Subject: Two-armed robot for our visitor halls

Hello,

We run the visitor service in museums and science centres with our own robot fleet and workshop. We now need a wheeled humanoid robot with two arms and a screen for a face. It greets visitors, hands them small objects and tidies tables. We would take about 100 a year. This is a premium product, but we pay for every repair, so a failed joint, wheel or battery should be quick to change, with few kinds of spares.

It works between furniture: at most 350 mm wide and 500 mm long at the floor and 1,300 mm tall. With its arms hanging it must pass 800 mm doors. Two people lift it into a van, so 65 kg is the limit. It drives at 1 m/s, over 5 mm sills and, with its arms at rest, on 1 in 12 ramps.

Each hand carries 1 kg, gripper included, 400 mm from the shoulder. It must reach 250 mm beyond its own front over tables 700 to 900 mm high, get its elbow round an obstacle while the hand stays put, and serve either side without driving round. Seated and standing visitors must be able to read the screen while the robot watches its hands.

Our grippers have four M6 screws on a 40 mm circle and a four-pole M8 plug for 24 V, 1 A and CAN. Our chargers give 29 V and 5 A through a 5.5 x 2.5 mm plug. The robot runs on 24 V for up to 8 hours and charges overnight.

The public stands close. It needs an emergency stop button. Losing power must neither drop an arm nor tip the robot, and a trapped person must be able to push an arm away. Staff must be able to wheel off a robot with a flat battery. It stays indoors, dry, at 10 to 35 °C.

Regards,
Head of Fleet Operations

# The design

**A tall machine on a small footprint**

The arms want height and reach; the floor gives me 350 by 500 mm. So tipping comes first. The worst case is both arms stretched forward with 1 kg each while the robot brakes.

I consider three bases. Four omnidirectional wheels need four motors and brakes, and a turning waist already serves both sides. A driven axle in the middle with castors at both ends fails at a ramp: a castor 150 mm ahead climbs 150/12 = 12.5 mm before the drive wheels arrive and lifts them. I choose two 150 mm hub-motor wheels, 65 mm ahead of the waist, and two castors at the tail. A small nose wheel hangs 1.5 mm clear on a spring of 40 to 110 N over 14 mm. At the foot of a 1 in 12 ramp it rises about 56/12 - 1.5 = 3.2 mm and takes some 56 N, so the drive wheels keep their grip.

The chassis is a 25 mm steel plate of about 16 kg, laser-cut, with the 7 kg battery on it. I estimate the loaded centre of mass, arms forward, at 45 mm behind the axle and 336 mm up. The castors then lift at 9.81 x 45/336 = 1.3 m/s². In aluminium the same plate would be 10.5 kg lighter, the centre would move to about 22 mm and 395 mm, and the limit would fall to 0.55 m/s². The steel stays. Higher up, the middle and top plates and the columns between them are aluminium.

Every stop is ramped at 0.8 m/s². Downhill on 1 in 12, gravity adds another 0.8, which is too much with the arms out; the arms come in on ramps, as the brief allows. Climbing takes 57 x 9.81/12 = 47 N, and the wheels give 2 x 6/0.075 = 160 N at rated torque.

**Arms that reach round things**

Moving the elbow while the hand stays still takes seven axes. I alternate roll and bend. From the first bend axis to the tool face the lengths are 87.65 + 113.85 + 67 + 130 + 55.8 = 454 mm. The shoulder axes stand at 962 mm and lean 28° forward, so the common workspace lies in front. Over a 700 mm table the arm still reaches 371 mm horizontally, which is 311 mm past the base.

The stretched arm asks 1 x 9.81 x 0.454 = 4.45 N m for the load and about 2.76 x 9.81 x 0.25 = 6.77 N m for itself, some 11.2 N m in all. The elbow needs about 4.5 N m, the wrist about 1. Two module sizes cover this:

- large, 55 mm across and 70.5 long, 13 N m rated and 20 peak: waist and J1 to J4, nine per robot;
- small, 44 by 61.5 mm, 3.5 N m rated and 8 peak: J5 to J7, six per robot.

The small one would run above its rating at the elbow. One size everywhere would simplify spares, but put needless weight at the hand.

Planetary gears are cheaper, but 0.25° of play in one joint is 2 mm at the hand. I take 100:1 strain wave sets with frameless motors, crossed roller output bearings and spring-applied brakes. The large brake holds 0.14 x 100 = 14 N m at the joint: above the load, below the gear's peak. It slips under roughly 14/0.454 = 31 N at the hand, gravity aside. Lifting the loaded, stretched arm takes (14 + 11.2)/0.454 = 56 N there and 25.2/0.202 = 125 N at the elbow; whether a trapped person manages that has to be tested.

The module housings are turned 6061, the motor shafts 7075, and the output shafts hardened 42CrMo4 because a seal runs on them. Turning from bar suits 1,500 modules a year and asks for round parts with drilled holes.

**Bones inside, covers outside**

Load-bearing shells would save parts, but the workshop would have to dismantle the arm to reach a plug. So milled 7075 brackets carry the load, and 1.7 mm nylon covers only close it. At 200 of each a year, powder printing needs no mould and allows the cranked shapes. The wrist has no room for both layers: its outside is 52 mm across round 44 mm modules. There an investment-cast A356 housing carries the modules and is the cover too. Left and right are mirror images.

The large covers below the waist are 3 mm vacuum-formed ABS, which asks for draft and open shapes; printed lugs and rails are glued inside. The chest shells and the head are printed.

In the chest, two 10 mm aluminium wings carry the shoulders. With one arm out sideways a wing sees about 18 N m; standing alone it would lean 0.7°, or 7 mm at the hand. A beam ties the two together. Both loaded arms forward tilt the chest with about 30 N m. A 6908 ball bearing above the waist module shares that; over the 37.5 mm between the bearings it means up to 800 N.

**Face, eyes and wires**

The 9 inch screen tilts from 5° to 60° back, for seated and standing readers. A camera fixed to it would look at faces when it should see hands, so the depth camera has its own axis in the chin. A lidar looks out of the front of the base, with two ultrasonic sensors on each side.

Each arm has one bus: two power cores and a CAN pair, from board to board through the hollow joints. Fixed nylon liners keep them off the turning shafts. Three trunk cables pass the waist in a rolling loop, which allows ±120°.

The battery holds 25.6 V x 30 Ah = 768 Wh, or 96 W over 8 hours. Computers, screen and lidar take 44 W and the lifted joint brakes 12 W. The wheel driver's logic with its brakes open takes another 0.8 x 25.6 = 20 W, which leaves 20 W for small loads, losses and motion. Lights, fan, cameras, controllers and converters take about 18 W of that, so the battery must grow: 10 Ah more give 10 x 25.6/8 = 32 W for 2.3 kg. It can only grow upward, by a third of its 140 mm, so the bin above it must make room. Lifted over the 246 mm front edge it would also stand 433 mm high, above the hatch opening's 421, so its way out has to be worked out too. Charging takes 30/5 = 6 hours, and 40/5 = 8 with the larger battery.

There are two stop buttons, in series. The one on the base sits only 197 mm above the floor, on one side, where a standing attendant must bend, so the other sits 900 mm up on the chest's back. Either cuts the joints at once and their brakes close. The wheels must not lock, so their driver stays alive and their brakes open while the robot slows in 1.5 s. If the main power fails, a buffer battery feeds both for 5 s. The same cells can open the wheel brakes when the main battery is flat.

**Building and mending it**

Modules are built and tested aside. The base comes first, then deck, columns, waist and chest frame with both shoulder modules; the head and rear chest shell close the top, and then the arms grow outward link by link. A wheel comes off downward after four clamp screws, with the covers on. At the wheel driver its lead could only be unplugged inside the base, so each lead has its own plug under the chassis plate. For the battery, the magnetic hatch and front panel pull off, bin and strap come out through the hatch, and the battery leaves by the front.

**Check against the brief**

- Floor size: met, 314 by about 425 mm; whether the wider stance keeps within the 36 and 75 mm left must still be checked. Height: met, 1,180 mm. Door: met, under 550 mm with arms hanging.
- Mass: not shown yet, 55 kg before cables and paint. The larger battery makes it 57.3 kg, which leaves 7.7 kg for those and the other changes, all still to be added up. The frame also needs handholds for the two people who lift it.
- Speed: met, 1.2 m/s. Ramp: the drive is strong enough by the sum above; with the arms in I expect tipping forward only at about 17°, to be tested. Sill: to be tested.
- Load and reach: met, 1 kg at 454 mm. The J1 margin of 1.8 N m lets the load's centre stand 180 mm beyond the tool face.
- Table reach: met, 311 mm at 700 mm height. Elbow freedom: met while the arm is bent, as seven axes leave one free with the hand fixed, not at full stretch. Work to both sides: met, the waist turns 120° each way.
- Screen and camera: met by their separate axes. The screen's centre is about 1,100 mm up; eyes 1,200 to 1,600 mm up and 1 m away ask for 6 to 27° of tilt, within its 5 to 60°. Even at 60° the camera can look 110 - 60 = 50° down, and a hand 250 mm out over a 700 mm table lies at about 42°.
- Gripper: met, four M6 on a 40 mm circle and a four-pole M8 socket with 24 V, 1.1 A and CAN. Charger: met, by a 5.5 x 2.5 mm socket for 29 V and 5 A.
- Eight hours: missed; the sum above leaves 2 W for motion, whose need has to be measured.
- Power loss, pushing an arm away, moving a flat robot: provided for, to be tested. The brakes can be held open for about 40 minutes.
- Quick repair: to be timed. A wheel takes four screws and one plug, all from below, but a shoulder module means opening the chest and taking that arm off.
- Emergency stop: fitted, with one button 900 mm up on the chest's back and one low on the right side of the base; how reliably their circuit stops the robot must still be worked out to ISO 13849-1. Few kinds of spares: met for the joints, with two module sizes. 10 to 35 °C: to be tested.
- Cost: not costed.

Weak spots: a stop from full speed takes 1.2²/(2 x 0.8) = 0.9 m. Near visitors that is too long: a safety-rated scanner must replace the lidar, in a much taller slot, and slow the robot. The stretched arm may sag about 5 mm, an estimate to be tested; the controller corrects it by the camera's picture. With both loaded arms to one side I expect tipping at about 8°. The usual tilt test asks for 10°, and forward 45/336 gives 7.6°, so it is missed: wheels and castors must stand further out and the wheels further forward, for at least 336 x tan 10° = 59 mm to every edge, even with the castors swung inward after a turn. The arches, the chassis plate's front corners and the rear posts have to be laid out anew for that. The tilt test must then prove it, as the centre of mass is an estimate. No sensor in the base looks backward, so the controller turns the robot rather than reversing it. Safety-rated sensors must watch the tail and stop the wheels. Heat in a joint that holds the full load for long is untested; the winding's temperature must be worked out before release.

**Still too easy to tip**

The model that follows doesn't have the wider stance, the handholds, the larger battery with its room and its way out, the safety-rated scanner in its taller slot or the sensors at the tail. All of them hold up its release.

design.py (build123d, millimetres) builds the pieces and their assembly, and ends with product, the parts list, where each made piece names the folder of its shop programs. Its other words: bodies: what moves as one, the first standing still; joins: how the copies of a body hold; joints: a tree, each at 0 in the pose drawn; stops: copies that meet at the end of a range; couples: gears, screws, belts and cables; rolls: how it runs on the floor; cables: drawn only; order: each copy with the way it comes from, and how far; show: about six seconds of the product at work; along: threaded on before the wire is fixed; yearly: how many are made in a year; spec: the ratings, loads, sizes and flows of such a product; drives: what moves each axis; tools: tool points with their payload. Part 1 of 5:

FILE: design.py
"""Wheeled dual-arm humanoid: two 7-axis arms, waist, tilting screen and chin camera on a two-wheel base."""
import math
from collections import defaultdict, namedtuple
from functools import cache
from types import SimpleNamespace as Sizes

from build123d import *
from build123d.topology.shape_core import SkipClean


# ---------------------------------------------------------------- axes and pose
WHEEL_Y, WHEEL_D, WHEEL_X, TYRE_W = -65, 150, 102, 45  # WHEEL_X: the tyre's inner face
WAIST_Z, WAIST_TURN = 764, 5
SHOULDER_X, SHOULDER_Y, SHOULDER_Z, SWEEP = 104, -50, 962, 28  # centre of the J1 seam; the axis leans forward
J2_Z, J3_Z, J4_Z, J5_Z, J6_Z = 95.15, 87.65, 113.85, 67, 130  # each along the link before it
ELBOW_OFFSET, WRIST_OFFSET, FLANGE_Z = 31.04, 42.88, 55.8
NECK_Y, NECK_Z, HEAD_TILT = 8, 1028, 16
POSE = {"Left": (24, 92, -101, 33, 180, -17, 0), "Right": (10, -64, -147, 71, 72, 47, 77)}
HAND = {"Left": 1, "Right": -1}
LIMITS = {"Left": ((-165, 165), (-100, 100), (-165, 165), (-4, 175), (15, 345), (-181, 0), (-165, 165)),
          "Right": ((-165, 165), (-100, 100), (-165, 165), (-4, 175), (-165, 165), (0, 181), (-165, 165))}

# ---------------------------------------------------------------- threads and fits
PITCH = {2: 0.4, 2.5: 0.45, 3: 0.5, 4: 0.7, 5: 0.8, 6: 1, 8: 0.5}  # M8 is the fine thread of the tool socket
CLEAR = {2: 2.4, 2.5: 2.9, 3: 3.4, 4: 4.5, 5: 5.5, 6: 6.6}
CAP_HEAD = {2: 3.8, 2.5: 4.5, 3: 5.5, 4: 7, 5: 8.5, 6: 10}
PRESS, SLIDE, SLIP, BOND, LEAD = 0.01, 0.01, 0.03, 0.04, 0.3  # on the diameter: inner ring (k5), outer ring (H7), pilot, glue line; lead-in chamfer
SEAM = 0.3  # half the gap between covers that turn on each other

# ---------------------------------------------------------------- joint modules: z runs from the output face back to the board
RATIO, RIM_STEP, PILOT, PLATE_T, PLATE_RIM, FLANGE_T, REAR_T = 100, 1, 1.5, 3, 1.1, 5, 3.3
SHAFT_BORE, CAM_SEAT, ROTOR_SEAT, BRAKE_SEAT, COLLAR_D = 8, 11.5, 14, 9.6, 15.5
CAM_FLAT, BRAKE_FLAT, CAM_LIP = 5.35, 4.5, 1  # the driving flats, from the axis; the motor shaft stops on the lip
FRONT_BEARING, REAR_BEARING, FRONT_BOSS, REAR_BOSS = (12, 18, 4), (10, 15, 4), (20, 2), (17.5, 1.8)  # 6701 and 6700; the bosses that hold them, across and high
SHIM, END_FLOAT = (12.5, 14.8, 0.3), 0.05  # behind the rear outer ring, picked for each module: the wave generator's thrust, 29 N at the peak, ends on a shoulder either way
TUBE_D, TUBE_BORE, SEAL, CORD, GLAND_W, GLAND_DEPTH = 7.6, 6, (8, 12, 3), 0.6, 0.75, 0.45  # the lip seal runs on a hardened land; the O-rings are squeezed 25%
WINDING, BRAKE_D, HUB_FLATS, SHIELD_T, SPACER_H = 2, 31, 11.6, 0.5, 3.5
POLE_BORE, ARMATURE_BORE, ARMATURE_T, DISC_SLOT, END_PLATE_T, DISC_D = 12.4, 14.6, 1.2, 1.4, 1, 21.2  # the brake: a magnet body with coil and springs, then armature, disc and end plate
CODE_R, CODE_WEB, CODE_FACE, RING_MAGNET, MAGNET_LOW = 9.2, (0.4, 1.1), 1.7, (7.2, 11.5, 1.5), 1.5  # over the shield: the motor's optical track, and the output's magnet, the only one near its sensor
BOARD_D, BOARD_BORE, BOARD_T, BOARD_PCD, PLUG_R, PAD_X = 32, 7.5, 1.2, 25, 12, 5.2
LEAD_R, LEAD_HOLE, NOTCH_R, NOTCH_W = 12.4, 3.6, 13.2, 4  # the motor's leads leave the housing, and rise in a notch of brake, shield and board
MOTOR_PLUG, BRAKE_PLUG, CAN_PLUG = (0, 7.5), (-8.75, 6.25), (8.5, -6.25)  # keyed sockets on the board's open side
STRAND_D, STRANDS = 1.4, {-1: "black rubber", 0: "yellow rubber", 1: "red rubber"}  # an arm's bus: two cores of 0.5 mm2, plus with a 2 mm pin and minus with a socket, and the CAN pair between them
BORE_LINER, LINER_SOCKET, GUIDE_D, GUIDE_H, COMB, COMB_PITCH, COMB_Z = (4.8, 5.6), 1.5, 8.8, 1.8, (8, 5.2, 7.6, 4.2), 2.3, 3  # the comb's width, its faces from the axis, and its height


def module(**given):
    m = Sizes(**given)
    m.gland_d = m.cup_room + 2 * GLAND_W
    m.spline_z = m.ring_w + m.cup
    m.seal_z = m.spline_z - SEAL[2]
    m.plate_z = m.spline_z + m.spline_w
    m.can_z = m.plate_z + PLATE_T
    m.front_z = m.can_z + FRONT_BOSS[1] - FRONT_BEARING[2]
    m.mount_z = m.can_z + FLANGE_T
    m.stack_z = m.can_z + WINDING + 0.5
    m.rear_z = m.stack_z + m.stack + WINDING + 0.5
    m.brake_z = m.rear_z + REAR_T
    m.hub_z = m.brake_z + REAR_BOSS[1] + 0.3
    m.slot = m.brake_t - END_PLATE_T - DISC_SLOT
    m.code_z = m.brake_z + m.brake_t + SHIELD_T
    m.board_z = m.code_z + SPACER_H
    return m


LARGE = module(name="Large", size=14, od=55, race_d=52, ring_d=33, ring_w=9, bore=11, out_pcd=26, dowel=3, dowel_r=13, screw=3, tie=35, flex_pcd=17, flex_screw=3,
               flex_length=10, boss_d=23, boss_t=2.5, washer_t=2, pitch_d=35.56, cup=17.5, cup_room=38, spline_d=50, spline_w=6, pcd=44,
               stator_d=38, stack=12, gap_d=24, can_d=40.5, mount_pcd=48, motor=0.2, constant=0.08, ohms=1.4, gear=14, rated=13, peak=20, brake=0.14, brake_t=9.5, board_screw=18, liner=66)
SMALL = module(name="Small", size=11, od=44, race_d=42, ring_d=25, ring_w=8, bore=8, out_pcd=18, dowel=2, dowel_r=10, screw=2.5, tie=30, flex_pcd=13, flex_screw=2.5,
               flex_length=8, boss_d=17.5, boss_t=2, washer_t=1.5, pitch_d=27.94, cup=14.5, cup_room=30, spline_d=40, spline_w=5, pcd=35,
               stator_d=30, stack=10, gap_d=19, can_d=32.4, mount_pcd=39, motor=0.07, constant=0.05, ohms=2.4, gear=5, rated=3.5, peak=8, brake=0.05, brake_t=7.5, board_screw=16, liner=58)
FLEX_SCREWS, TIE_SEAT, GRIP = 6, 5, 4.5  # under the heads of the screws that draw a module together; thread taken by a mounting screw

# ---------------------------------------------------------------- arm brackets, each in its link's frame
J1_OUT, J2_OUT, J3_OUT, J4_OUT, J5_OUT, J6_OUT, J7_OUT = 5, -21, 34, -23, 37, 28.3, 43  # where the output faces lie
FOOT_T, SEAT_T, THICK_SEAT = 6, 7.5, 11  # on a module's output: links 1 and 3, links 4 and 5, link 2
RING_T, RING_D, CORNER_R, SPINE_FRONT, SPINE_STOP, BACK_EDGE = 7.5, 56, 6.5, 12.5, 23, 1.2  # the spine is solid from its foot's screws to the ring's back, and stops short of the bend's axis
UPPER_TUBE, LOWER_TUBE, LOWER_TUBE_D, WEB_FRONT, WEB_NECK, BOARD_ROOM, SKIRT = 25.5, 25.5, 45, -7, 8, 4, 6
WEB_R, LEDGE_Z, LEDGE_R = 29.3, 24, 2  # the upper arm's web fills its cover, and runs into its plate with a fillet
FOREARM_W, FOREARM_T, CABLE_HOLE, BUSH_WALL, BUSH_PLAY = 26, 7, 6.1, 0.5, 0.1
TOOL_D, TOOL_PCD, TOOL_SEAT = 51.6, 40, 7.5  # four M6 on a 40 circle

WALL, LAP, KNUCKLE_R = 1.7, 0.2, 5
SHOULDER_R, UPPER_R, FORE_R = 35, 31.5, 26
J2_HALF, J4_HALF, DOME, CAP_D, CAP_T, CAP_PITCH, CAP_TURN, CAP_PROUD = 54, 52, 19, 34, 1.5, 21, 65, 2
LID = UPPER_R + 1  # from a bend's axis to the face that lets the other barrel pass
SHOULDER_SPLIT, UPPER_SPLIT, ELBOW_SPLIT, LOWER_SPLIT, SPIGOT = 42.5, 58, 66, 52, 11
ELBOW_NECK = ((0, ELBOW_SPLIT, 0, 31.5, 31.5), (0, 75, 2, 31.5, 31.5), (2, 86, 13, 31.5, 31.5), (9, 97, 31, 31.2, 31.3), (19, 106.5, 46, 30.6, 31), (31, 114, 55, 29.5, 31))  # x, z, lean, half sizes
LOWER_NECK = ((-31.04, LOWER_SPLIT, 0, 26, 26), (-31.04, 43, 1, 26, 26.5), (-30.5, 33, 6, 26, 28.5), (-26.5, 21, 21, 26.5, 30.6), (-16, 9, 40, 27.3, 31), (0, 0, 55, 28, 31))
STUB_TOP, CRANK_Z, CRANK_IN, CRANK_OUT, CRANK_SPLIT, CRANK_ROUND, PLUG_D = 52, 50, 26.3, 43, 32, 10, 30
WRIST_END, WRIST_BACK, END_CAP_T, LED_W, CAP_ROOM, VENT_SLOT = -37, -27, 8, 19, 29, (9, 3)
WRIST_ROOM, WRIST_RING, SPOT_FACE, CAST_R, WRIST_NOTCH = 24.2, 3.5, 0.6, 0.8, 16  # the wrist is an aluminium casting, which carries its two modules itself
SOCKET_Z, SOCKET_D, SOCKET_HEAD, SOCKET_RIB = -12, 8, 10, (12, 21)  # the rib's width, and its face from the axis
TOOL_BOARD, TOOL_BOARD_R, TOOL_BOARD_PITCH, TOOL_PLUGS = (34, 20, 1.2), 3, 29, {"bus": (-4.5, -6.5), "tool": (4.5, -6.5), "matrix": (0, 4.5)}

# ---------------------------------------------------------------- chest and head
CHEST_ROWS = ((766, 74, -74, 74, 2, 2, 0), (800, 76, -73, 71, 2.05, 2.05, 0), (846, 78, -69, 64, 2.2, 2.2, -2), (890, 78, -64, 56, 2.3, 2.3, -3), (925, 77, -60, 49, 2.4, 2.4, -4), (955, 74, -55, 44, 2.4, 2.3, -4),
              (977, 66, -47, 39, 2.3, 2.3, -2), (992, 51, -35, 33, 2.2, 2.3, 1), (1000, 32, -19, 27, 2.2, 2.4, 4))  # z, half width, front, back, fullness front and back, widest line
CHEST_WALL, CHEST_SPLIT, STUB_IN, ARMPIT_R, CHEST_SCREWS = 2.4, -12, -100, 12, ((70, 800), (70, 895))
CHEST_STOP_Z, STOP_PAD = 900, (34, 4.5, 1)  # the upper stop button, between the vents; its flat pad's width and thickness, and how far it stands proud
WAIST_FACE, WAIST_D, WAIST_PCD, WAIST_BEARING, WAIST_FLANGE = 717, 72, 64, (40, 62, 12), (66, 10)  # the module's output, the housing round it, a 6908 and the shaft's flange
WAIST_OUT, CHEST_FOOT_D, CHEST_FOOT_T, FOOT_PCD, FOOT_SPIGOT, FOOT_CABLE = 767, 134, 10, 54, 18, (46, 22)  # chest frame
FOOT_DOWEL_TURN, FOOT_SLOT = 240, (LARGE.dowel + SLIP, 2, 5)  # the dowel's slot: its width, the run between its centres and its depth
SPACER_L, WING_T, WING_W, WING_LEG, TRAY_T, TRAY_Y, TRAY_TOP, TRAY_LOW = 20.5, 10, 56, 44, 4, -42, 965, 790
BEAM_Y, BEAM_Z, BEAM_W, BEAM_H, BEAM_PITCH = -16, 922, 16, 28, 13  # ties the two shoulders together
WING_Z = J1_OUT - LARGE.mount_z - SPACER_L  # the wing's outer face, along the shoulder axis
SERVO_W, SERVO_D, SERVO_LOW, SERVO_TOP, HORN_X, HORN_D, HORN_PITCH = 42, 26, 36, 12, 27.5, 18, 12
NECK_W, NECK_D, NECK_FOOT, NECK_FLARE, NECK_LEAD, HEAD_LEAD = 53, 40, 1000, 5, 9, (34, 14)  # the head's hole, its height and size, passes the leads' plugs
HEAD_W, HEAD_H, HEAD_R, BEZEL_T, HEAD_T, HEAD_WALL = 246, 174, 14, 8, 20, 2
HEAD_FRONT, HEAD_LOW = -42, -30  # the screen's face and lower edge from the neck axis
GLASS_W, GLASS_H, GLASS_T, CHIN, PANEL_W, PANEL_H, PANEL_T = 230, 139, 1.5, 28, 210, 126, 4.5
CAMERA_W, CAMERA_D, CAMERA_T, CAMERA_UP, TRUNNION_D, EAR_T, EAR_R = 84, 24, 16, 13, 9, 4, 13

# ---------------------------------------------------------------- body and base
BODY_WALL, GAP, GLUE, LINER, RAIL = 3, 1, 0.1, 2, 5  # formed ABS shells; the printed liners and rails are glued into them
BASE_LOW, BASE_TOP, CONE_FOOT, COLLAR_FOOT = 34, 232, 452, 660  # the shells' trim lines; their rows run on past them
BASE_ROWS = ((22, 153, -155, 271, 2.2, 3, 15), (130, 147, -147, 265, 2.2, 2.95, 15), (244, 138, -137, 256, 2.2, 2.9, 15))
HUMP = ((220, 258, 2.94), (262, 254, 2.8), (295, 248, 2.68), (330, 234, 2.52), (362, 211, 2.36), (386, 182, 2.22), (403, 153, 2.11), (416, 133, 2.05), (432, 119, 2.01), (448, 112.8, 2), (470, 109.5, 2))  # z, back, fullness
BODY_ROWS = tuple((z, 139 - 27 * t, -138 + 26 * t, back, 2.2 - 0.2 * t, full, 15 - 15 * t) for z, back, full in HUMP for t in [(z - BASE_TOP) / (CONE_FOOT - BASE_TOP)])
CONE = ((113.7, 440), (97, 555), (79.2, 672))  # radius, z
COLLAR = ((80.9, 648), (76.6, 710), (73.3, 775))
ARCH_R, ARCH_X, BROW_LOW, BROW_R, HEEL_R, APRON_Z, NOSE_Z, TAIL_Z = 81, 86, 102, 32, 13, 47.5, 58, 52
SLOT_LOW, SLOT_TOP, SLOT_BACK, SLOT_FALL, SLOT_R = 195, 221, -46, 7, 10.5  # the lidar's slot; its floor falls toward the rear, in degrees
DOOR_BACK, DOOR_LOW, DOOR_R, DOOR_TOP_R, HATCH_FRONT, HATCH_LOW, HATCH_TOP, HATCH_R, HATCH_SCREW = -16, 246, 26, 16, 110, 280, 421, 14, (165, 289)
HATCH_MAGNET, HATCH_SHELF, SHELF_T, SHOE_W = (103, HATCH_SCREW[0]), 281.5, 6, 16  # the hatch stands on two pairs of magnets, and pulls off backward by its grip
STRIP_Y, STRIP_Z, STRIP_L, STRIP_W, STUD_Z, STUD, GRIP_Z, HATCH_GRIP = 4, 372, 124, 13, 440, (8, 4), 291, (36, 16, 4)
STOP_AT, STOP_FLOOR, STOP_WELL, STOP_HEAD, STOP_ARROW, SONAR_Y, SONAR_Z, SONAR_D = (70, 197), 119, 42, (36, 27), 1, (58, 95), 122, 15
LIDAR_Y, LIDAR_D, LIDAR_PCD = -93, 78, 50
CHASSIS_Z, CHASSIS_T, DECK_Z, DECK_T, MIDDLE_D, TOP_D, TOP_T = 60, 25, 226, 8, 212, 130, 8  # frame: steel below and aluminium above, so that it stands on a 15 degree ramp with its arms down
FLOOR_Z, MIDDLE_Z, TOP_Z = CHASSIS_Z + CHASSIS_T, CONE_FOOT - DECK_T, WAIST_FACE - LARGE.mount_z - TOP_T
POST_W, POSTS, UPRIGHTS, COLUMNS = 20, ((58, -32), (100, 185)), ((78, -48), (78, 48)), ((34, -34), (34, 34))  # each with its mirror image
AXLE_D, AXLE_FLAT, AXLE_COLLAR, BLOCK_X, BLOCK_L, BLOCK_W, BLOCK_H, BLOCK_PITCH, BELLY_W = 16, 6.5, 4, 84, 30, 70, 25, 56, 38
CLAMP_GAP, CLAMP_T, CLAMP_PITCH, AXLE_NOTCH = 1, 10, (16, 26), BELLY_W / 2 + 1  # the gap stays open, so the clamp's screws squeeze the axle's flats
WHEEL_SOCKET = (50, -104), 16, 30  # where a wheel's lead is plugged in from below; the socket's width and length
CHASSIS_EDGE = ((11, -92), (11, -140), (34, -140), (76, -116), (98, -100), (98, WHEEL_Y - AXLE_NOTCH), (44, WHEEL_Y - AXLE_NOTCH), (44, WHEEL_Y + AXLE_NOTCH), (98, WHEEL_Y + AXLE_NOTCH), (98, 24), (136, 24), (131, 160), (118, 200), (99, 230), (74, 250), (40, 259))
DECK_EDGE = ((50, -122), (118, -48), (130, 20), (120, 150), (108, 198), (89, 198), (89, 76), (67, 76), (67, -23))  # open to the rear: battery and electrics lift out
LID_EDGE, LID_T, LID_SCREW = ((40, -96), (64, -72), (64, 62), (104, 84), (104, 138), (95, 142), (95, 198), (60, 226)), 4, (97, 124)
BIN_EDGE, BIN_H, BIN_WALL, BIN_DRAFT = ((38, -100), (62, -78), (62, 70), (86, 92), (86, 160), (54, 210)), 66, 2, 3
CASTOR_AT, CASTOR_PITCH, CASTOR_D, CASTOR_W, CASTOR_RIM, CASTOR_TRAIL = (64, 198), 36, 50, 18, 36, 18
NOSE_Y, NOSE_AXLE, NOSE_TRAVEL, NOSE_PITCH, NOSE_SPRING = -121, 26.5, 14, (42, 22), (40, 110)  # the nose wheel hangs 1.5 clear; its spring, in N, leaves 240 N or more on the tyres at a sill or the foot of a ramp
BATTERY, BATTERY_Y, STRAP_Y, STRAP_W, STRAP_T, STRAP_FOOT, STRAP_HOLE = (130, 188, 140), 72, 112, 40, 2, 19, 5
BUFFER, BUFFER_AT, BUFFER_PITCH = (32, 64, 58), (-84, 56), 40  # keeps the wheel driver and its brakes alive through a stop, whatever becomes of the battery
REAR_PAD, TOP_PAD, PAD_SQUEEZE = (110, 12, 14), (110, 36, 3), 1 / 3
ELECTRIC_Y, ELECTRIC_W, ELECTRIC_H, ELECTRIC_T, ELECTRIC_FOOT = 174, 170, 131, 3, 54
POWER_BOARD, POWER_PITCH, POWER_AT, POWER_SPACER, TRUNK_PEG = (110, 56), (102, 48), (-28, 184), 5, (6.17, -3.18)  # the pegs are those of a Mega-Fit header
COVER_LUGS, BODY_LUGS, BIN_SCREWS, CONE_PCD, COLLAR_PCD, COLLAR_TURN = ((126, 36), (121, 148)), ((98, 4), (104, 150)), ((40, -10), (40, 170)), 196, 116, 20
TRUNK_AT, TRUNK_ABOVE, TRUNK_TOP, LIGHT_AT, LIGHT_HOLE, LIDAR_LEAD, TRUNK_HOLE = (100, 52), (70, 14), (51, 0), (108, 104), (108, 44), 213, 20.1  # the trunk's bushes pass its plugs
POWER_PLUGS = {"battery": (-37, 20), "contactor": (-19, 20), "trunk": (1, 19), "wheels": (15.5, 20), "shunt": (27.5, 20), "waist": (40, 19),  # each socket fits only its own lead
               "charger": (-42, -19), "switch": (-29, -22), "converter": (-17, -22), "coil": (-7, -22), "stop": (5, -22), "lights": (18, -22), "link": (35, -22), "wheel logic": (35, -13),
               "buffer": (45, 2), "release": (49, -13), "wheel pole": (16, 9)}

X, Y, Z = Vector(1, 0, 0), Vector(0, 1, 0), Vector(0, 0, 1)
UP = (Align.CENTER, Align.CENTER, Align.MIN)
CUT, KEEP = Mode.SUBTRACT, Mode.INTERSECT
FAR = 600


# ================================================================ drawing aids
def ring_of(pcd, count=4, start=45):
    return [(pcd / 2 * math.cos(a), pcd / 2 * math.sin(a)) for a in (math.radians(start + 360 * k / count) for k in range(count))]


def both(spots):
    return [(side * x, y) for x, y in spots for side in (1, -1)]


def grid(w, h, x=0, y=0):
    return both(((w / 2, y - h / 2), (w / 2, y + h / 2))) if not x else [(x + a, b) for a, b in grid(w, h, 0, y)]


def across(y):
    """The plane on which a sketch's x and y are the piece's x and z; it faces -y."""
    return Plane.XZ.offset(-y)


def outline(points, radius=0, plane=Plane.XY):
    with BuildSketch(plane) as sketch:
        with BuildLine():
            Polyline(*points, close=True)
        make_face()
        if radius:
            fillet(sketch.vertices(), radius)
    return sketch.sketch


def mirrored(half):
    return [*half, *((-x, y) for x, y in reversed(half))]


def rod(start, way, d, length):
    return Solid.make_cylinder(d / 2, length, Plane(Vector(start), z_dir=way))


def block(x0, x1, y0, y1, z0, z1):
    return Solid.make_box(abs(x1 - x0), abs(y1 - y0), abs(z1 - z0), Plane((min(x0, x1), min(y0, y1), min(z0, z1))))


def turned(profile):
    """A turned part from its half section (radius, z); a third number is the corner's chamfer."""
    with BuildPart() as part:
        revolve(outline(chamfered(profile), plane=Plane.XZ), Axis.Z)
    return part.part


def chamfered(profile):
    points = []
    for before, (r, z, *size), after in zip(profile[-1:] + profile[:-1], profile, profile[1:] + profile[:1]):
        for other in (before, after) if size else ():
            length = math.dist((r, z), other[:2])
            points.append((r + (other[0] - r) * size[0] / length, z + (other[1] - z) * size[0] / length))
        points += [] if size else [(r, z)]
    return points


def tube(bore, d, z0, z1, edge=0):
    corner = (edge,) if edge else ()
    return turned([(bore / 2, z0), (d / 2, z0, *corner), (d / 2, z1, *corner), (bore / 2, z1)])


Bore = namedtuple("Bore", "at way d depth kind", defaults=("drill",))  # kind: drill, ream, blind ream, tap, blind tap, sunk (for a countersunk head), flat (a counterbore)


def bores(spots, z, d, depth, kind="drill", place=Location()):
    """Holes that start on z and run along +z (along -z if depth is negative), in the frame of place."""
    way = Plane(place).z_dir * math.copysign(1, depth)
    return [Bore((place * Pos(x, y, z)).position, way, d, abs(depth), kind) for x, y in spots]


def drills(holes):
    """The metal that the holes take away. Threads are plain, at their major diameter."""
    tools = []
    for at, way, d, depth, kind in holes:
        tools.append(rod(at, way, CLEAR[d] if kind == "sunk" else d, depth))
        if kind == "blind tap":
            tools.append(rod(at + way * depth, way, d - PITCH[d], 3 * PITCH[d]))
        if kind == "blind ream":
            tools.append(rod(at + way * depth, way, d - 0.23, 0.8))
        if kind == "sunk":
            tools += [Solid.make_cone(1.13 * d, CLEAR[d] / 2, 1.13 * d - CLEAR[d] / 2, Plane(at, z_dir=way)), rod(at, -way, 2.26 * d, 1.5)]
    return tools


def tapped(holes):
    return [{"male": False, "d": h.d, "pitch": PITCH[h.d], "from": list(h.at), "to": list(h.at + h.way * h.depth)} for h in holes if "tap" in h.kind]


def section(z, half, front, back, full_front, full_back, widest):
    """A body's outline at the height z: fullness 2 is an ellipse, 3 a full oval."""
    points = []
    for a in (2 * math.pi * (k + 0.5) / 32 for k in range(32)):
        across_, along = math.sin(a), math.cos(a)
        reach, full = (back - widest, full_back) if along > 0 else (widest - front, full_front)
        swell = (abs(across_) ** full + abs(along) ** full) ** (-1 / full)
        points.append(Vector(half * across_ * swell, widest + reach * along * swell, z))
    return Wire([Edge.make_spline(points, periodic=True, parameters=list(range(33)))])


def even(rows, count=14):
    """Rows at even steps, on curves that pass through the given ones and never overshoot them."""
    steps = [math.hypot(b[0] - a[0], max(abs(v - u) for u, v in zip(a[1:4], b[1:4]))) for a, b in zip(rows, rows[1:])]
    rates = [[(v - u) / h for u, v in zip(a, b)] for a, b, h in zip(rows, rows[1:], steps)]
    slopes = [rates[0], *([2 * p * q / (p + q) if p * q > 0 else 0 for p, q in zip(a, b)] for a, b in zip(rates, rates[1:])), rates[-1]]
    for i in range(count):
        run, k = i * sum(steps) / (count - 1), 0
        while k < len(steps) - 1 and run > steps[k]:
            run, k = run - steps[k], k + 1
        t, h = run / steps[k], steps[k]
        yield [(1 + 2 * t) * (1 - t) ** 2 * a + t * (1 - t) ** 2 * h * p + t * t * (3 - 2 * t) * b + t * t * (t - 1) * h * q for a, b, p, q in zip(rows[k], rows[k + 1], slopes[k], slopes[k + 1])]


@cache
def skin(rows, wall=0.0, past=0.0):
    """A smooth body through the rows, or the room a wall further in, which runs past its open ends."""
    inset = []
    for k, row in enumerate(rows):
        low, high = rows[max(k - 1, 0)], rows[min(k + 1, len(rows) - 1)]
        step = [wall * math.hypot(1, (high[i] - low[i]) / (high[0] - low[0])) for i in (1, 2, 3)]
        inset.append((row[0] - past * (k == 0) + past * (k == len(rows) - 1), row[1] - step[0], row[2] + step[1], row[3] - step[2], *row[4:]))
    return Solid.make_loft([section(*row) for row in even(inset)])


def blended(shape, other, radius):
    """Two bodies joined, with a fillet where they meet."""
    whole = shape.fuse(other)
    return whole.fillet(radius, new_edges(shape, other, combined=whole))


# ================================================================ joint module, two sizes
def tie_holes(m, z, depth, kind="drill"):
    return bores(ring_of(m.pcd, start=0), z, m.screw if kind == "tap" else CLEAR[m.screw] - 0.2, depth, kind)


def flex_holes(m, z, depth, kind="drill"):
    return bores(ring_of(m.flex_pcd, FLEX_SCREWS, 0), z, m.flex_screw if kind == "tap" else CLEAR[m.flex_screw] - 0.2, depth, kind)


def race_holes(m):
    return flex_holes(m, 0, m.ring_w, "tap") + bores(ring_of(m.out_pcd), 0, m.screw, m.ring_w, "tap") + bores([(0, m.dowel_r)], 0, m.dowel, 4)


def output_holes(m, place, thick, count=4):
    """In a piece that is screwed to a module's output: its screws, the dowel and the cable's way."""
    return (bores(ring_of(m.out_pcd, count), 0, CLEAR[m.screw], -thick, place=place) + bores([(0, m.dowel_r)], 0, m.dowel + SLIP, -thick, "ream", place)
            + bores([(0, 0)], PILOT, CABLE_HOLE, -thick - PILOT, place=place))


def output_pilot(m, place):
    return place * turned([(0, 0), ((m.bore - SLIP) / 2, 0), ((m.bore - SLIP) / 2, PILOT, LEAD), (0, PILOT)])


def mount_holes(m, place, thick):
    """In a piece that carries a module: the screws that go into its flange."""
    return bores(ring_of(m.mount_pcd), m.mount_z, CLEAR[m.screw], thick, place=place)


def mount_seat(m, place, depth):
    r = m.can_d / 2 + 0.05
    return place * turned([(0, m.mount_z), (r + LEAD, m.mount_z), (r, m.mount_z + LEAD), (r, m.mount_z + depth), (0, m.mount_z + depth)])


def board_room(m):
    """How far behind its mounting face a module needs room, with the parts on its board."""
    return m.board_z + BOARD_T + BOARD_ROOM - m.mount_z


def make_inner_race(m):
    with BuildPart() as race:
        add(tube(m.bore, m.ring_d, 0, m.ring_w, LEAD))
        add(drills(race_holes(m)), mode=CUT)
    return race.part


def make_outer_race(m):
    r, step, back = m.ring_d / 2 + 0.05, (m.spline_d - SLIP) / 2, m.ring_w - 0.5
    with BuildPart() as race:
        add(turned([(r, RIM_STEP), (m.race_d / 2, RIM_STEP, LEAD), (m.race_d / 2, back - PILOT), (step, back - PILOT), (step, back, LEAD), (r, back)]))
        add(drills(tie_holes(m, 0, m.ring_w) + bores(ring_of(m.pcd, start=0), 0, CAP_HEAD[m.screw] + 0.3, TIE_SEAT)), mode=CUT)
    return race.part


def make_circular_spline(m):
    with BuildPart() as spline:
        add(tube(m.pitch_d + 0.05, m.spline_d - SLIP, m.spline_z, m.plate_z, LEAD))  # the fine teeth are a smooth face here and on the cup
        add(drills(tie_holes(m, m.spline_z, m.spline_w)), mode=CUT)
    return spline.part


def make_flexspline(m):
    r, wall, low, top = m.pitch_d / 2 - 0.1, 0.5, m.ring_w, m.plate_z - 0.2
    with BuildPart() as cup:
        add(turned([(m.bore / 2, low), (m.boss_d / 2, low), (m.boss_d / 2, low + 0.4), (r, low + 0.4, 1.2), (r, top), (r - wall, top), (r - wall, low + 0.9, 0.9),
                    (m.boss_d / 2, low + 0.9), (m.boss_d / 2, low + m.boss_t), (m.bore / 2, low + m.boss_t)]))
        add(drills(flex_holes(m, low, m.boss_t)), mode=CUT)
    return cup.part


def make_wave_generator(m):
    r, low, lip, top = m.pitch_d / 2 - 0.7, m.spline_z + 0.3, m.spline_z + CAM_LIP, m.plate_z - 0.3
    seat, clear = SEAL[1] / 2, SEAL[0] / 2 + 0.5
    with BuildPart() as cam:
        add(turned([(clear, m.spline_z), (seat, m.spline_z), (seat, m.seal_z - 0.5, LEAD), (seat + 1.5, m.seal_z - 0.5), (seat + 1.5, low), (r, low, LEAD), (r, top), (r - 1, top), (r - 1, top - 1), (r - 3.5, top - 1),
                    (r - 3.5, top), (CAM_SEAT / 2, top), (CAM_SEAT / 2, lip), (clear, lip)]))  # the oval cam and its flexible bearing are one round piece
        add(block(CAM_FLAT + BOND / 2, CAM_SEAT / 2 + 0.5, -3, 3, lip, top - 0.7))
    return cam.part


def make_lip_seal():
    """Its lip faces the grease in the cup."""
    lip, r, w = SEAL[0] / 2 - 0.1, SEAL[1] / 2, SEAL[2]
    with BuildPart() as seal:
        add(turned([(r, 0), (r, w, 0.2), (lip + 0.6, w), (lip, 0.8), (lip + 0.6, 0.4), (r - 0.7, w - 0.8), (r - 0.7, 0)]))
    return seal.part


def gear_housing_profile(m):
    front, back, seat = m.ring_w - 0.5, m.plate_z + PILOT - 0.1, m.spline_d / 2
    return [(seat, front - PILOT + 0.1, LEAD), (m.od / 2, front - PILOT + 0.1, LEAD), (m.od / 2, back, LEAD), (seat, back, LEAD), (seat, m.spline_z), (m.gland_d / 2, m.spline_z),
            (m.gland_d / 2, m.spline_z - GLAND_DEPTH), (m.cup_room / 2, m.spline_z - GLAND_DEPTH), (m.cup_room / 2, front), (seat, front)]


def gear_housing_holes(m):
    return tie_holes(m, m.spline_z, m.ring_w - 0.5 - m.spline_z)


def make_gear_housing(m):
    with BuildPart() as housing:
        add(turned(gear_housing_profile(m)))
        add(drills(gear_housing_holes(m)), mode=CUT)
    return housing.part


def bearing_plate_profile(m):
    seat, step, rim, boss, top = (FRONT_BEARING[1] + SLIDE) / 2, (m.spline_d - SLIP) / 2, (m.spline_d - SLIP) / 2 + PLATE_RIM, FRONT_BOSS[0] / 2, m.can_z + FRONT_BOSS[1]
    return [(seat - 1, m.plate_z + GLAND_DEPTH), (m.gland_d / 2, m.plate_z + GLAND_DEPTH), (m.gland_d / 2, m.plate_z), (step, m.plate_z, LEAD), (step, m.plate_z + PILOT), (rim, m.plate_z + PILOT),
            (rim, m.can_z, LEAD), (boss, m.can_z), (boss, top), (seat, top, LEAD), (seat, m.front_z), (seat - 1, m.front_z)]


def bearing_plate_holes(m):
    return tie_holes(m, m.plate_z, PLATE_T)


def make_bearing_plate(m):
    with BuildPart() as plate:
        add(turned(bearing_plate_profile(m)))
        add(drills(bearing_plate_holes(m)), mode=CUT)
    return plate.part


def motor_housing_profile(m):
    bore, seat, rim, low = m.stator_d / 2, (REAR_BEARING[1] + SLIDE) / 2, m.stack_z + m.stack, m.rear_z + REAR_BEARING[2] + SHIM[2] + END_FLOAT
    lip, front, boss, top = m.spline_d / 2 + PLATE_RIM, m.plate_z + PILOT + 0.1, (REAR_BOSS[0] - SLIP) / 2, m.brake_z + REAR_BOSS[1]
    return [(bore, m.can_z, LEAD), (lip, m.can_z), (lip, front, LEAD), (m.od / 2, front), (m.od / 2, m.mount_z, LEAD), (m.can_d / 2, m.mount_z), (m.can_d / 2, m.brake_z, 0.5), (boss, m.brake_z), (boss, top, LEAD),
            (seat - 1.2, top), (seat - 1.2, low), (seat, low), (seat, m.rear_z, LEAD), (bore - 0.8, m.rear_z), (bore - 0.8, rim), (bore, rim)]


def motor_housing_holes(m):
    return (tie_holes(m, m.can_z, FLANGE_T, "tap") + bores(ring_of(m.mount_pcd), m.can_z, m.screw, FLANGE_T, "tap")
            + bores(ring_of(BOARD_PCD, 2, 0), m.brake_z, 2, -REAR_T, "tap") + bores([(0, LEAD_R)], m.brake_z, LEAD_HOLE, -REAR_T))


def make_motor_housing(m):
    with BuildPart() as housing:
        add(turned(motor_housing_profile(m)))
        add(drills(motor_housing_holes(m)), mode=CUT)
    return housing.part


def motor_shaft_profile(m):
    front, end, rim, shoulder = m.spline_z + CAM_LIP, m.code_z + CODE_WEB[1], m.stack_z + m.stack, m.front_z + FRONT_BEARING[2]
    cam, first, rotor, second, brake = (d / 2 for d in (CAM_SEAT - BOND, FRONT_BEARING[0] + PRESS, ROTOR_SEAT - BOND, REAR_BEARING[0] + PRESS, BRAKE_SEAT - BOND))
    return [(SHAFT_BORE / 2, front, LEAD), (cam, front, LEAD), (cam, m.plate_z - 0.3), (first, m.plate_z - 0.3), (first, shoulder), (rotor, shoulder, LEAD), (rotor, rim), (COLLAR_D / 2, rim), (COLLAR_D / 2, m.rear_z - 0.5),
            (second + 0.7, m.rear_z - 0.5), (second + 0.7, m.rear_z), (second, m.rear_z), (second, m.hub_z), (brake, m.hub_z), (brake, end, LEAD), (SHAFT_BORE / 2, end)]


def motor_shaft_flats(m):
    """For the wave generator and the brake's hub: the height over the axis, the z where the flat ends, and the way in which it runs out."""
    return [(CAM_FLAT, m.plate_z - 0.8, -1), (BRAKE_FLAT, m.hub_z + 0.5, 1)]


def make_motor_shaft(m):
    with BuildPart() as shaft:
        add(turned(motor_shaft_profile(m)))
        add([block(high, 10, -10, 10, z, z + 10 * way) for high, z, way in motor_shaft_flats(m)], mode=CUT)
    return shaft.part


def output_shaft_profile(m, stock=0):
    """stock is left on the pilot and the seal's land, which are ground after hardening."""
    low, seat, pilot, land, shoulder = m.ring_w - 3, m.ring_w + m.boss_t, (m.bore - SLIP) / 2 + stock, SEAL[0] / 2 + stock, m.code_z + MAGNET_LOW
    magnet, end = (RING_MAGNET[0] - BOND) / 2, shoulder + RING_MAGNET[2]
    return [(TUBE_BORE / 2, low, 0.2), (pilot, low, LEAD), (pilot, seat), (m.boss_d / 2, seat), (m.boss_d / 2, seat + m.washer_t), (SEAL[0] / 2 + 0.15, seat + m.washer_t), (SEAL[0] / 2 + 0.15, m.seal_z - 3), (land, m.seal_z - 2),
            (land, m.spline_z - 0.5), (TUBE_D / 2, m.spline_z + 0.5), (TUBE_D / 2, shoulder), (magnet, shoulder), (magnet, end, 0.15), (TUBE_BORE / 2, end, 0.2)]


def output_shaft_holes(m):
    return flex_holes(m, m.ring_w + m.boss_t, m.washer_t)


def make_output_shaft(m):
    with BuildPart() as shaft:
        add(turned(output_shaft_profile(m)))
        add(drills(output_shaft_holes(m)), mode=CUT)
    return shaft.part


def make_stator(m):
    r, inner, low, top = (m.stator_d - BOND) / 2, m.gap_d / 2, m.stack_z, m.stack_z + m.stack
    with BuildPart() as stator:
        add(turned([(inner, low), (inner + 1, low), (inner + 1, low - WINDING, 0.7), (r - 1.5, low - WINDING, 0.7), (r - 1.5, low), (r, low),
                    (r, top), (r - 1.5, top), (r - 1.5, top + WINDING, 0.7), (inner + 1, top + WINDING, 0.7), (inner + 1, top), (inner, top)]))
    return stator.part


def make_rotor(m):
    with BuildPart() as rotor:
        add(tube(ROTOR_SEAT, m.gap_d - 0.8, m.stack_z, m.stack_z + m.stack))
    return rotor.part


def make_ring(bore, d, width, edge=0):
    with BuildPart() as ring:
        add(tube(bore, d, 0, width, edge))
    return ring.part


def make_bush(hole, length):
    """Lines a hole that a cable passes."""
    return make_ring(hole - BUSH_PLAY - 2 * BUSH_WALL, hole - BUSH_PLAY, length, 0.2)


def make_o_ring(bore, cord):
    with BuildPart() as ring:
        Torus((bore + cord) / 2, cord / 2)
    return ring.part


BOARD_SCREWS = ring_of(BOARD_PCD, 2, 0)


def lead_notch():
    with BuildSketch() as notch:
        with Locations((0, NOTCH_R + BRAKE_D / 2)):
            SlotCenterToCenter(BRAKE_D, NOTCH_W, rotation=90)
    return notch.sketch


def make_brake_body(m):
    """The coil lies in an unbroken window from 15.4 to 22 across, inside the screws and the notch; it lifts 22 N of spring with 2.7 W (small: 8 N with 2.1 W).
    The brake holds the rated load, and slips below the reducer's peak torque: without power, a joint can be forced by hand."""
    with BuildPart() as body:
        add(tube(POLE_BORE, BRAKE_D, 0, m.brake_t))
        add([rod((0, 0, 0), Z, REAR_BOSS[0], REAR_BOSS[1] + 0.2), rod((0, 0, m.slot - ARMATURE_T), Z, ARMATURE_BORE, m.brake_t), rod((0, 0, m.slot), Z, DISC_D + 0.6, DISC_SLOT)], mode=CUT)
        add(drills(bores(BOARD_SCREWS, 0, 2.2, m.brake_t)), mode=CUT)
        extrude(lead_notch(), m.brake_t, Z, mode=CUT)
    return body.part


def make_brake_hub(m):
    """Its square drives the disc, which floats along it; the code disc stops on its end."""
    low = m.hub_z - m.brake_z
    with BuildPart() as hub:
        with BuildSketch(Plane.XY.offset(m.slot + DISC_SLOT / 2)):
            RectangleRounded(HUB_FLATS, HUB_FLATS, 3.5)
        extrude(amount=DISC_SLOT / 2 + 0.4, both=True)
        add(tube(BRAKE_SEAT, HUB_FLATS - 0.2, low, m.brake_t + SHIELD_T + CODE_WEB[0]))
        add(rod((0, 0, 0), Z, BRAKE_SEAT, 2 * m.brake_t), mode=CUT)
        add(block(BRAKE_FLAT + BOND / 2, BRAKE_SEAT / 2 + 0.5, -2, 2, low + 0.7, m.brake_t))
    return hub.part


def make_brake_disc(m):
    with BuildPart() as disc:
        with BuildSketch(Plane.XY.offset(m.slot + 0.1)):
            Circle(DISC_D / 2)
            RectangleRounded(HUB_FLATS + 0.06, HUB_FLATS + 0.06, 3.5, mode=CUT)
        extrude(amount=DISC_SLOT - 0.2)
    return disc.part


def make_magnetic_shield():
    with BuildPart() as shield:
        with BuildSketch():
            Circle(BRAKE_D / 2)
            Circle(HUB_FLATS / 2 + 0.6, mode=CUT)
            with Locations(*BOARD_SCREWS):
                Circle(CLEAR[2] / 2, mode=CUT)
            add(lead_notch(), mode=CUT)
        extrude(amount=SHIELD_T)
    return shield.part


def make_code_disc():
    """Dished, so that its track lies 0.75 under the optical sensor and the output's magnet has room inside it."""
    bore, rim, (low, web) = BRAKE_SEAT / 2, RING_MAGNET[1] / 2 + 0.8, CODE_WEB
    with BuildPart() as disc:
        add(turned([(bore, low), (CODE_R + 1, low), (CODE_R + 1, CODE_FACE), (rim + 1, CODE_FACE), (rim, web), (bore, web)]))
    return disc.part


def make_drive_board():
    with BuildPart() as board:
        Cylinder(BOARD_D / 2, BOARD_T, align=UP)
        Hole(BOARD_BORE / 2, 2 * BOARD_T)
        with Locations(*BOARD_SCREWS):
            Hole(1.1, 2 * BOARD_T)
        extrude(lead_notch(), BOARD_T, Z, mode=CUT)
    return board.part


def make_cable_guide():
    """Stands in the board's hole and holds the liner, so that the strands never touch the turning shaft. They are pressed into its comb and bedded in silicone there: no twist reaches the board's pads."""
    bore, socket, spigot, (wide, near, far, high) = BORE_LINER[0] / 2, (BORE_LINER[1] + BOND) / 2, (BOARD_BORE - 0.1) / 2, COMB
    with BuildPart() as guide:
        add(turned([(socket, -BOARD_T), (spigot, -BOARD_T), (spigot, 0), (GUIDE_D / 2, 0), (GUIDE_D / 2, GUIDE_H), (bore, GUIDE_H), (bore, LINER_SOCKET - BOARD_T), (socket, LINER_SOCKET - BOARD_T)]))
        fillet(guide.edges().filter_by(GeomType.CIRCLE).group_by(Axis.Z)[-1].sort_by(SortBy.RADIUS)[0], 1.4)  # the bell mouth
        add([block(-wide / 2, wide / 2, -far, -near, 0, high), block(-COMB_PITCH, COMB_PITCH, -near, -spigot, 0, 1.2)])
        with BuildSketch(across(-far)):
            with Locations(*((strand * COMB_PITCH, COMB_Z) for strand in STRANDS)):
                Circle(STRAND_D / 2)
                Rectangle(STRAND_D - 0.4, high, align=(Align.CENTER, Align.MIN))
        extrude(amount=near - far, mode=CUT)
    return guide.part


# ================================================================ screws
def make_screw(kind, d, length):
    """ISO 4762 cap screw or ISO 10642 countersunk screw, both set with medium thread locker; or a thread-forming screw for plastics."""
    head, high = CAP_HEAD[d] / 2, {"Cap": d, "Tapping": 0.7 * d}.get(kind, 0)
    with BuildPart() as screw:
        if kind in ("Cap", "Tapping"):
            add(turned([(0, -length), (d / 2, -length), (d / 2, 0), (head, 0), (head, high), (0, high)]))
        else:
            add(turned([(0, -length), (d / 2, -length), (d / 2, -0.62 * d), (1.12 * d, 0), (0, 0)]))
        with BuildSketch(Plane.XY.offset(high)):
            RegularPolygon(d * (0.4 if kind == "Cap" else 0.32), 6, major_radius=False)
        extrude(amount=-0.5 * d, mode=CUT)
    return screw.part


# ================================================================ arm brackets
def rolled(z, x=0):
    """A module on a roll axis, its output face at z."""
    return Pos(x, 0, z) * Rot(180, 0, 0)


def bent(out, x=0, z=0):
    """A module across the link, its motor toward +y."""
    return Pos(x, out, z) * Rot(-90, 0, 0)


def wristed(z=0):
    return Pos(0, J6_OUT, z) * Rot(90, 0, 0)


def from_side(spots, y, d, depth, kind="drill"):
    """Holes along y at the spots (x, z); a negative depth runs toward -y."""
    return [Bore(Vector(x, y, z), Y * math.copysign(1, depth), d, abs(depth), kind) for x, z in spots]


def hull_of(corners):
    """The outline round circles (x, y, radius)."""
    with BuildSketch() as face:
        for x, y, r in corners:
            with Locations((x, y)):
                Circle(r)
        make_hull()
    return face.sketch


SHOULDER = Sizes(name="Shoulder", foot=J1_OUT, x=0, z=J2_Z, out=J2_OUT, ring=J2_OUT + LARGE.mount_z, spine=18, knee=((-18, J2_Z),), lean=0, cable=28, r=SHOULDER_R, split=SHOULDER_SPLIT, half=J2_HALF,
                 screws=(17, 38, 53), lids=(156, 194))
ELBOW = Sizes(name="Elbow", foot=J3_OUT, x=ELBOW_OFFSET, z=J4_Z, out=J4_OUT, ring=J4_OUT + LARGE.mount_z, spine=16.5, knee=((10, J4_Z + 6), (-16.5, 82)), lean=-45, cable=52, r=UPPER_R, split=ELBOW_SPLIT, half=J4_HALF,
              screws=(43, 61, 73), lids=(221,))
UPPER = Sizes(name="Upper arm", m=LARGE, x=0, out=J2_OUT, seat=THICK_SEAT, top=J3_Z + J3_OUT - LARGE.mount_z, long=UPPER_TUBE, d=RING_D, web=14, r=UPPER_R, split=UPPER_SPLIT, end=J3_Z, half=J2_HALF, lids=(-27, 15))
LOWER = Sizes(name="Lower arm", m=SMALL, x=-ELBOW_OFFSET, out=J4_OUT, seat=SEAT_T, top=J5_Z + J5_OUT - SMALL.mount_z, long=LOWER_TUBE, d=LOWER_TUBE_D, web=10, r=FORE_R, split=LOWER_SPLIT, end=J5_Z, half=J4_HALF, lids=(-34,))
SEAT_R, UPPER_WAIST = LARGE.ring_d / 2 + 1, 32  # the upper arm's plate is as wide as its seat up to there
LOWER_PLATE, LOWER_ROOT, ROOT_T, LOWER_HEEL = ((-23, 3, 6), (-19, 14, 6), (-11, 20.3, 6)), ((-26, 0, 3.3), (-25.7, 19.7, 5.5), (-11, 23.3, 3.3)), 4.5, ((-41, 14), (-33, 2), (-21, 2))  # x, z and radius
LOWER_BACK = -math.sqrt((LOWER.d / 2) ** 2 - LOWER.web**2)

def ring_bracket_holes(link):
    back = link.ring + RING_T
    return (output_holes(LARGE, rolled(link.foot), FOOT_T) + mount_holes(LARGE, bent(link.out, link.x, link.z), RING_T)
            + from_side([(0, link.cable)], back, CABLE_HOLE, SPINE_FRONT - back) + from_side([(0, z) for z in link.screws], back, 2, -7, "blind tap"))


def make_ring_bracket(link):
    """Links 1 and 3: a foot on the roll module's output, and a spine up to the ring that carries the bend module."""
    half = link.spine
    with BuildSketch() as spine:
        with Locations((link.x, link.z)):
            Circle(RING_D / 2)
        add(outline([(-half, link.foot), (half, link.foot), (half, link.z), *link.knee]))
        fillet([v for v in spine.vertices() if v.Y > link.foot + 1 and v.X < link.x + RING_D / 2 - 0.1], CORNER_R)
    with BuildSketch() as rib:
        add(spine.sketch)
        with Locations(Pos(link.x, link.z) * Rot(0, 0, link.lean)):
            Circle(LARGE.od / 2 + 1, mode=CUT)
            Rectangle(FAR, 2 * SPINE_STOP, mode=CUT)
    with BuildPart() as bracket:
        extrude(across(link.ring) * spine.sketch, RING_T, Y)
        chamfer([edge for edge in bracket.faces().sort_by(Axis.Y)[-1].edges() if edge.center().Z > link.foot + 1], BACK_EDGE)
        extrude(across(link.ring) * rib.faces().sort_by(Axis.Y)[0], link.ring - SPINE_FRONT, -Y)
        with BuildSketch(Plane.XY.offset(link.foot)):
            Circle(half)
            Rectangle(2 * half, SPINE_FRONT, align=(Align.CENTER, Align.MIN))
        extrude(amount=FOOT_T)
        add(output_pilot(LARGE, rolled(link.foot)))
        add([mount_seat(LARGE, bent(link.out, link.x, link.z), RING_T), *drills(ring_bracket_holes(link))], mode=CUT)
    return bracket.part


def tube_bracket_holes(link):
    z, wall = link.split + SPIGOT / 2 + 0.5, (link.d - link.m.can_d) / 2 + 0.5
    return (output_holes(LARGE, bent(link.out), link.seat) + mount_holes(link.m, rolled(link.top + link.m.mount_z, link.x), link.long)
            + [h for side in (1, -1) for h in from_side([(link.x, z)], side * link.d / 2, 2, -side * wall, "tap")])


def tube_bracket(link, web):
    """Links 2 and 4: a web that wraps the bend module, from the plate on its output up to the tube that carries the roll module."""
    with BuildPart() as bracket:
        add(web)
        add([rod((0, link.out, 0), Y, LARGE.race_d + 2, FAR), rod((0, link.out + SKIRT, 0), Y, LARGE.od + 2, FAR)], mode=CUT)
        add([rod((link.x, 0, link.top - link.long), Z, link.d, link.long), output_pilot(LARGE, bent(link.out))])
        add([mount_seat(link.m, rolled(link.top + link.m.mount_z, link.x), board_room(link.m)), *drills(tube_bracket_holes(link))], mode=CUT)
    return bracket.part


def make_upper_arm_bracket():
    low = UPPER.top - UPPER.long
    with BuildPart() as web:
        with BuildSketch(across(J2_OUT)):
            Circle(SEAT_R)
            add(outline(mirrored([(SEAT_R, 0), (SEAT_R, UPPER_WAIST), (UPPER.web, low - WEB_NECK - 2), (UPPER.web, low)])))
        extrude(amount=UPPER.seat)
        add(block(-UPPER.web, UPPER.web, J2_OUT, WEB_FRONT, 0, low))
        revolve(outline([(WEB_R, LEDGE_Z), (50, LEDGE_Z), (50, 2 * low), (WEB_R, 2 * low)], LEDGE_R, Plane.XZ), Axis.Z, mode=CUT)
    return tube_bracket(UPPER, web.part)


def make_lower_arm_bracket():
    low, back = LOWER.top - LOWER.long, LOWER_BACK
    with BuildPart() as web:
        extrude(across(J4_OUT) * hull_of([(0, 0, SEAT_R), *LOWER_PLATE]), LOWER.seat, -Y)
        extrude(across(J4_OUT - ROOT_T) * hull_of([(0, 0, SEAT_R), *LOWER_ROOT]), back - J4_OUT + ROOT_T, Y)
        extrude(outline([*LOWER_HEEL, (LOWER.x + LOWER.web, low), (LOWER.x - LOWER.web, low)], plane=across(back)), WEB_FRONT - back, Y)
    return tube_bracket(LOWER, web.part)


FOREARM_SCREWS, FOREARM_CABLE = [(0, 66), (0, 96)], 47.8


def forearm_bracket_holes():
    return (output_holes(SMALL, rolled(J5_OUT), SEAT_T) + output_holes(SMALL, wristed(J6_Z), FOREARM_T) + from_side([(0, FOREARM_CABLE)], J6_OUT + FOREARM_T, CABLE_HOLE, -FOREARM_T)
            + from_side(FOREARM_SCREWS + both([(CAP_PITCH / 2, J6_Z)]), J6_OUT + FOREARM_T, 2, -FOREARM_T, "tap"))


def make_forearm_bracket():
    with BuildPart() as bracket:
        with BuildSketch(across(J6_OUT)):
            with Locations((0, J6_Z)):
                Circle(FOREARM_W / 2 + 1)
            with Locations((0, J5_OUT)):
                Rectangle(FOREARM_W + 2, J6_Z - J5_OUT, align=(Align.CENTER, Align.MIN))
        extrude(amount=-FOREARM_T)
        with BuildSketch(Plane.XY.offset(J5_OUT)):
            Circle(FOREARM_W / 2 + 1)
            Rectangle(FOREARM_W + 2, J6_OUT, align=(Align.CENTER, Align.MIN))
        extrude(amount=SEAT_T)
        add([output_pilot(SMALL, rolled(J5_OUT)), output_pilot(SMALL, wristed(J6_Z))])
        add(drills(forearm_bracket_holes()), mode=CUT)
    return bracket.part


TOOL_T, TOOL_PILOT = FLANGE_Z - J7_OUT, (SMALL.bore - SLIP) / 2
TOOL_PROFILE = [(0, -TOOL_T), (TOOL_D / 2, -TOOL_T, 0.8), (TOOL_D / 2, 0, 0.5), (TOOL_PILOT, 0), (TOOL_PILOT, PILOT, LEAD), (0, PILOT)]
TOOL_HOLES = (bores(ring_of(TOOL_PCD), -TOOL_T, 6, TOOL_T, "tap") + bores(ring_of(SMALL.out_pcd, 2), -TOOL_T, CLEAR[SMALL.screw], TOOL_T)
              + bores(ring_of(SMALL.out_pcd, 2), -TOOL_T, 6.5, TOOL_T - TOOL_SEAT, "flat"))
TOOL_DOWEL = bores([(0, SMALL.dowel_r)], 0, SMALL.dowel + SLIP, -4.5, "blind ream")


def make_tool_flange():
    with BuildPart() as flange:
        add(turned(TOOL_PROFILE))
        add(drills(TOOL_HOLES + TOOL_DOWEL), mode=CUT)
    return flange.part


# ================================================================ arm covers
def barrel(half, wall, side):
    """One half of a bend's barrel, about y, with its domed end."""
    r, end, flat = UPPER_R - wall, half - wall, CAP_D / 2 - wall / 2
    with BuildPart() as part:
        with BuildSketch():
            with BuildLine():
                Polyline((flat, side * end), (0, side * end), (0, -side * 45), (r, -side * 45), (r, side * (half - DOME)))
                Spline((r, side * (half - DOME)), (flat, side * end), tangents=((0, side), (-1, side * 0.12)))
            make_face()
        revolve(axis=Axis.Y)
    return Rot(0, 90, 0) * part.part.solid()


def neck(link, wall):
    """The tube of a link where it runs into its barrel."""
    if link is SHOULDER:
        r = SHOULDER_R - wall
        return Rot(0, 0, -90) * turned([(0, link.split), (r, link.split), (r, 56), (UPPER_R - 0.8 - wall, J2_Z), (0, J2_Z)]).solid()
    if link is UPPER:
        return Rot(0, 0, 90) * turned([(0, 0), (UPPER_R - 0.8 - wall, 0), (UPPER_R - wall, 40), (UPPER_R - wall, link.split), (0, link.split)]).solid()
    rows, way = (ELBOW_NECK, 1) if link is ELBOW else (LOWER_NECK, -1)
    planes = [Plane((x, 0, z), x_dir=-Y * way, z_dir=(math.sin(math.radians(lean)), 0, way * math.cos(math.radians(lean)))) for x, z, lean, *_ in rows]
    return Solid.make_loft([Wire([Edge.make_ellipse(deep - wall, wide - wall, plane)]) for plane, (*_, wide, deep) in zip(planes, rows)])


def bend_of(link):
    """Where the link's barrel lies, and on which side of the link's middle plane."""
    return (Pos(link.x, 0, link.z), 1) if link in (SHOULDER, ELBOW) else (Location(), -1)


def swept(link, reach):
    """The room that the other link's barrel and tube sweep: all that lies within reach of the bend's axis, behind each sloping face."""
    return [bend_of(link)[0] * Rot(0, angle, 0) * block(-FAR, FAR, -FAR, FAR, -FAR, reach) for angle in link.lids]


def beyond(side):
    return block(-FAR, FAR, side * SEAM, side * FAR, -FAR, FAR)


def knuckle(link):
    """The half of a link that holds its barrel."""
    place, side = bend_of(link)
    with BuildPart() as shell:
        add(blended(neck(link, 0), place * barrel(link.half, 0, side), KNUCKLE_R))
        add(beyond(side), mode=KEEP)
        add(blended(neck(link, WALL), place * barrel(link.half, WALL, side), KNUCKLE_R + WALL), mode=CUT)
    return shell.part


def cheek(link):
    """The other half, which ends in a sloping face, with the web that closes the knuckle's neck."""
    place, side = bend_of(link)
    outside, room, web = neck(link, 0), neck(link, WALL), neck(link, WALL + LAP)
    web &= block(-FAR, FAR, side * SEAM, side * (SEAM + WALL), -FAR, FAR)
    for near, far in zip(swept(link, LID), swept(link, LID + WALL)):
        outside, room = outside - near, room - far
    with BuildPart() as shell:
        add(outside)
        add([room, beyond(side)], mode=CUT)
        add(web - (room if room.solids() else []) - place * rod((0, -FAR / 2, 0), Y, 2 * LID - 1, FAR))
    return shell.part


CAP_SCREWS = ring_of(CAP_PITCH, 2, CAP_TURN)


def cover_screws(link):
    """The countersunk screws of a link's covers."""
    if link in (SHOULDER, ELBOW):
        return from_side([(0, z) for z in link.screws], link.r - 0.2, 2, -link.r + link.ring + RING_T, "sunk")
    return [h for side in (1, -1) for h in from_side([(link.x, link.split + SPIGOT / 2 + 0.5)], side * (link.r - 0.2), 2, -side * 4, "sunk")]


def pad(link, z):
    """Between the cover and the bracket's spine, under a screw."""
    return rod((0, link.ring + RING_T, z), Y, 8, link.r - link.ring - RING_T - 0.8)


def make_capped_knuckle(link):
    place, end = Pos(link.x, 0, link.z), link.half + CAP_PROUD
    with BuildPart() as shell:
        add(knuckle(link))
        add([place * rod((0, end - 3.5, 0), Y, CAP_D + 2.4, 2.7), pad(link, link.screws[2])])  # the rim round the cap
        add([place * rod((0, end - CAP_T, 0), Y, CAP_D + 2 * LAP, 5), place * rod((0, end - 6, 0), Y, CAP_ROOM, 6)], mode=CUT)  # the board's plugs are reached through it
        add([place * Rot(0, -angle, 0) * ear for angle in (CAP_TURN, CAP_TURN + 180)
             for ear in (rod((CAP_PITCH / 2, end - 5, 0), Y, 4.8, 5 - CAP_T), block(CAP_PITCH / 2, CAP_ROOM / 2 + 1, end - 3.5, end - CAP_T, -2.3, 2.3))])
        add(drills(cover_screws(link)[2:] + from_side([(link.x + x, link.z + z) for x, z in CAP_SCREWS], end, 1.6, -7)), mode=CUT)
    return shell.part


def make_cheek_sleeve(link):
    with BuildPart() as shell:
        add(tube(2 * (link.r - WALL), 2 * link.r, SEAM, link.split), rotation=(0, 0, -90))
        add([cheek(link), *(pad(link, z) for z in link.screws[:2])])
        add(tube(2 * link.r - 0.6, 2 * link.r + 1, 6, 6.6), mode=CUT)  # edge of the trim band
        add(drills(cover_screws(link)[:2] + bores([p for p in ring_of(LARGE.out_pcd) if p[1] < 0], link.foot, 6, 100)), mode=CUT)  # driver holes
    return shell.part


def spigot(link, side):
    """The half collar that the sleeve slides over."""
    inner, outer = link.d / 2 + 0.1, link.r - WALL - 0.15
    collar = Pos(link.x, 0, 0) * turned([(inner, link.split - 2), (link.r - 1, link.split - 2), (link.r - 1, link.split), (outer, link.split), (outer, link.split + SPIGOT, LEAD), (inner, link.split + SPIGOT)])
    return collar & beyond(-1) if side < 0 else collar - beyond(-1)


def make_plain_knuckle(link):
    with BuildPart() as shell:
        add(knuckle(link))
        add(spigot(link, -1))
        add(drills(cover_screws(link)[1:]), mode=CUT)
    return shell.part
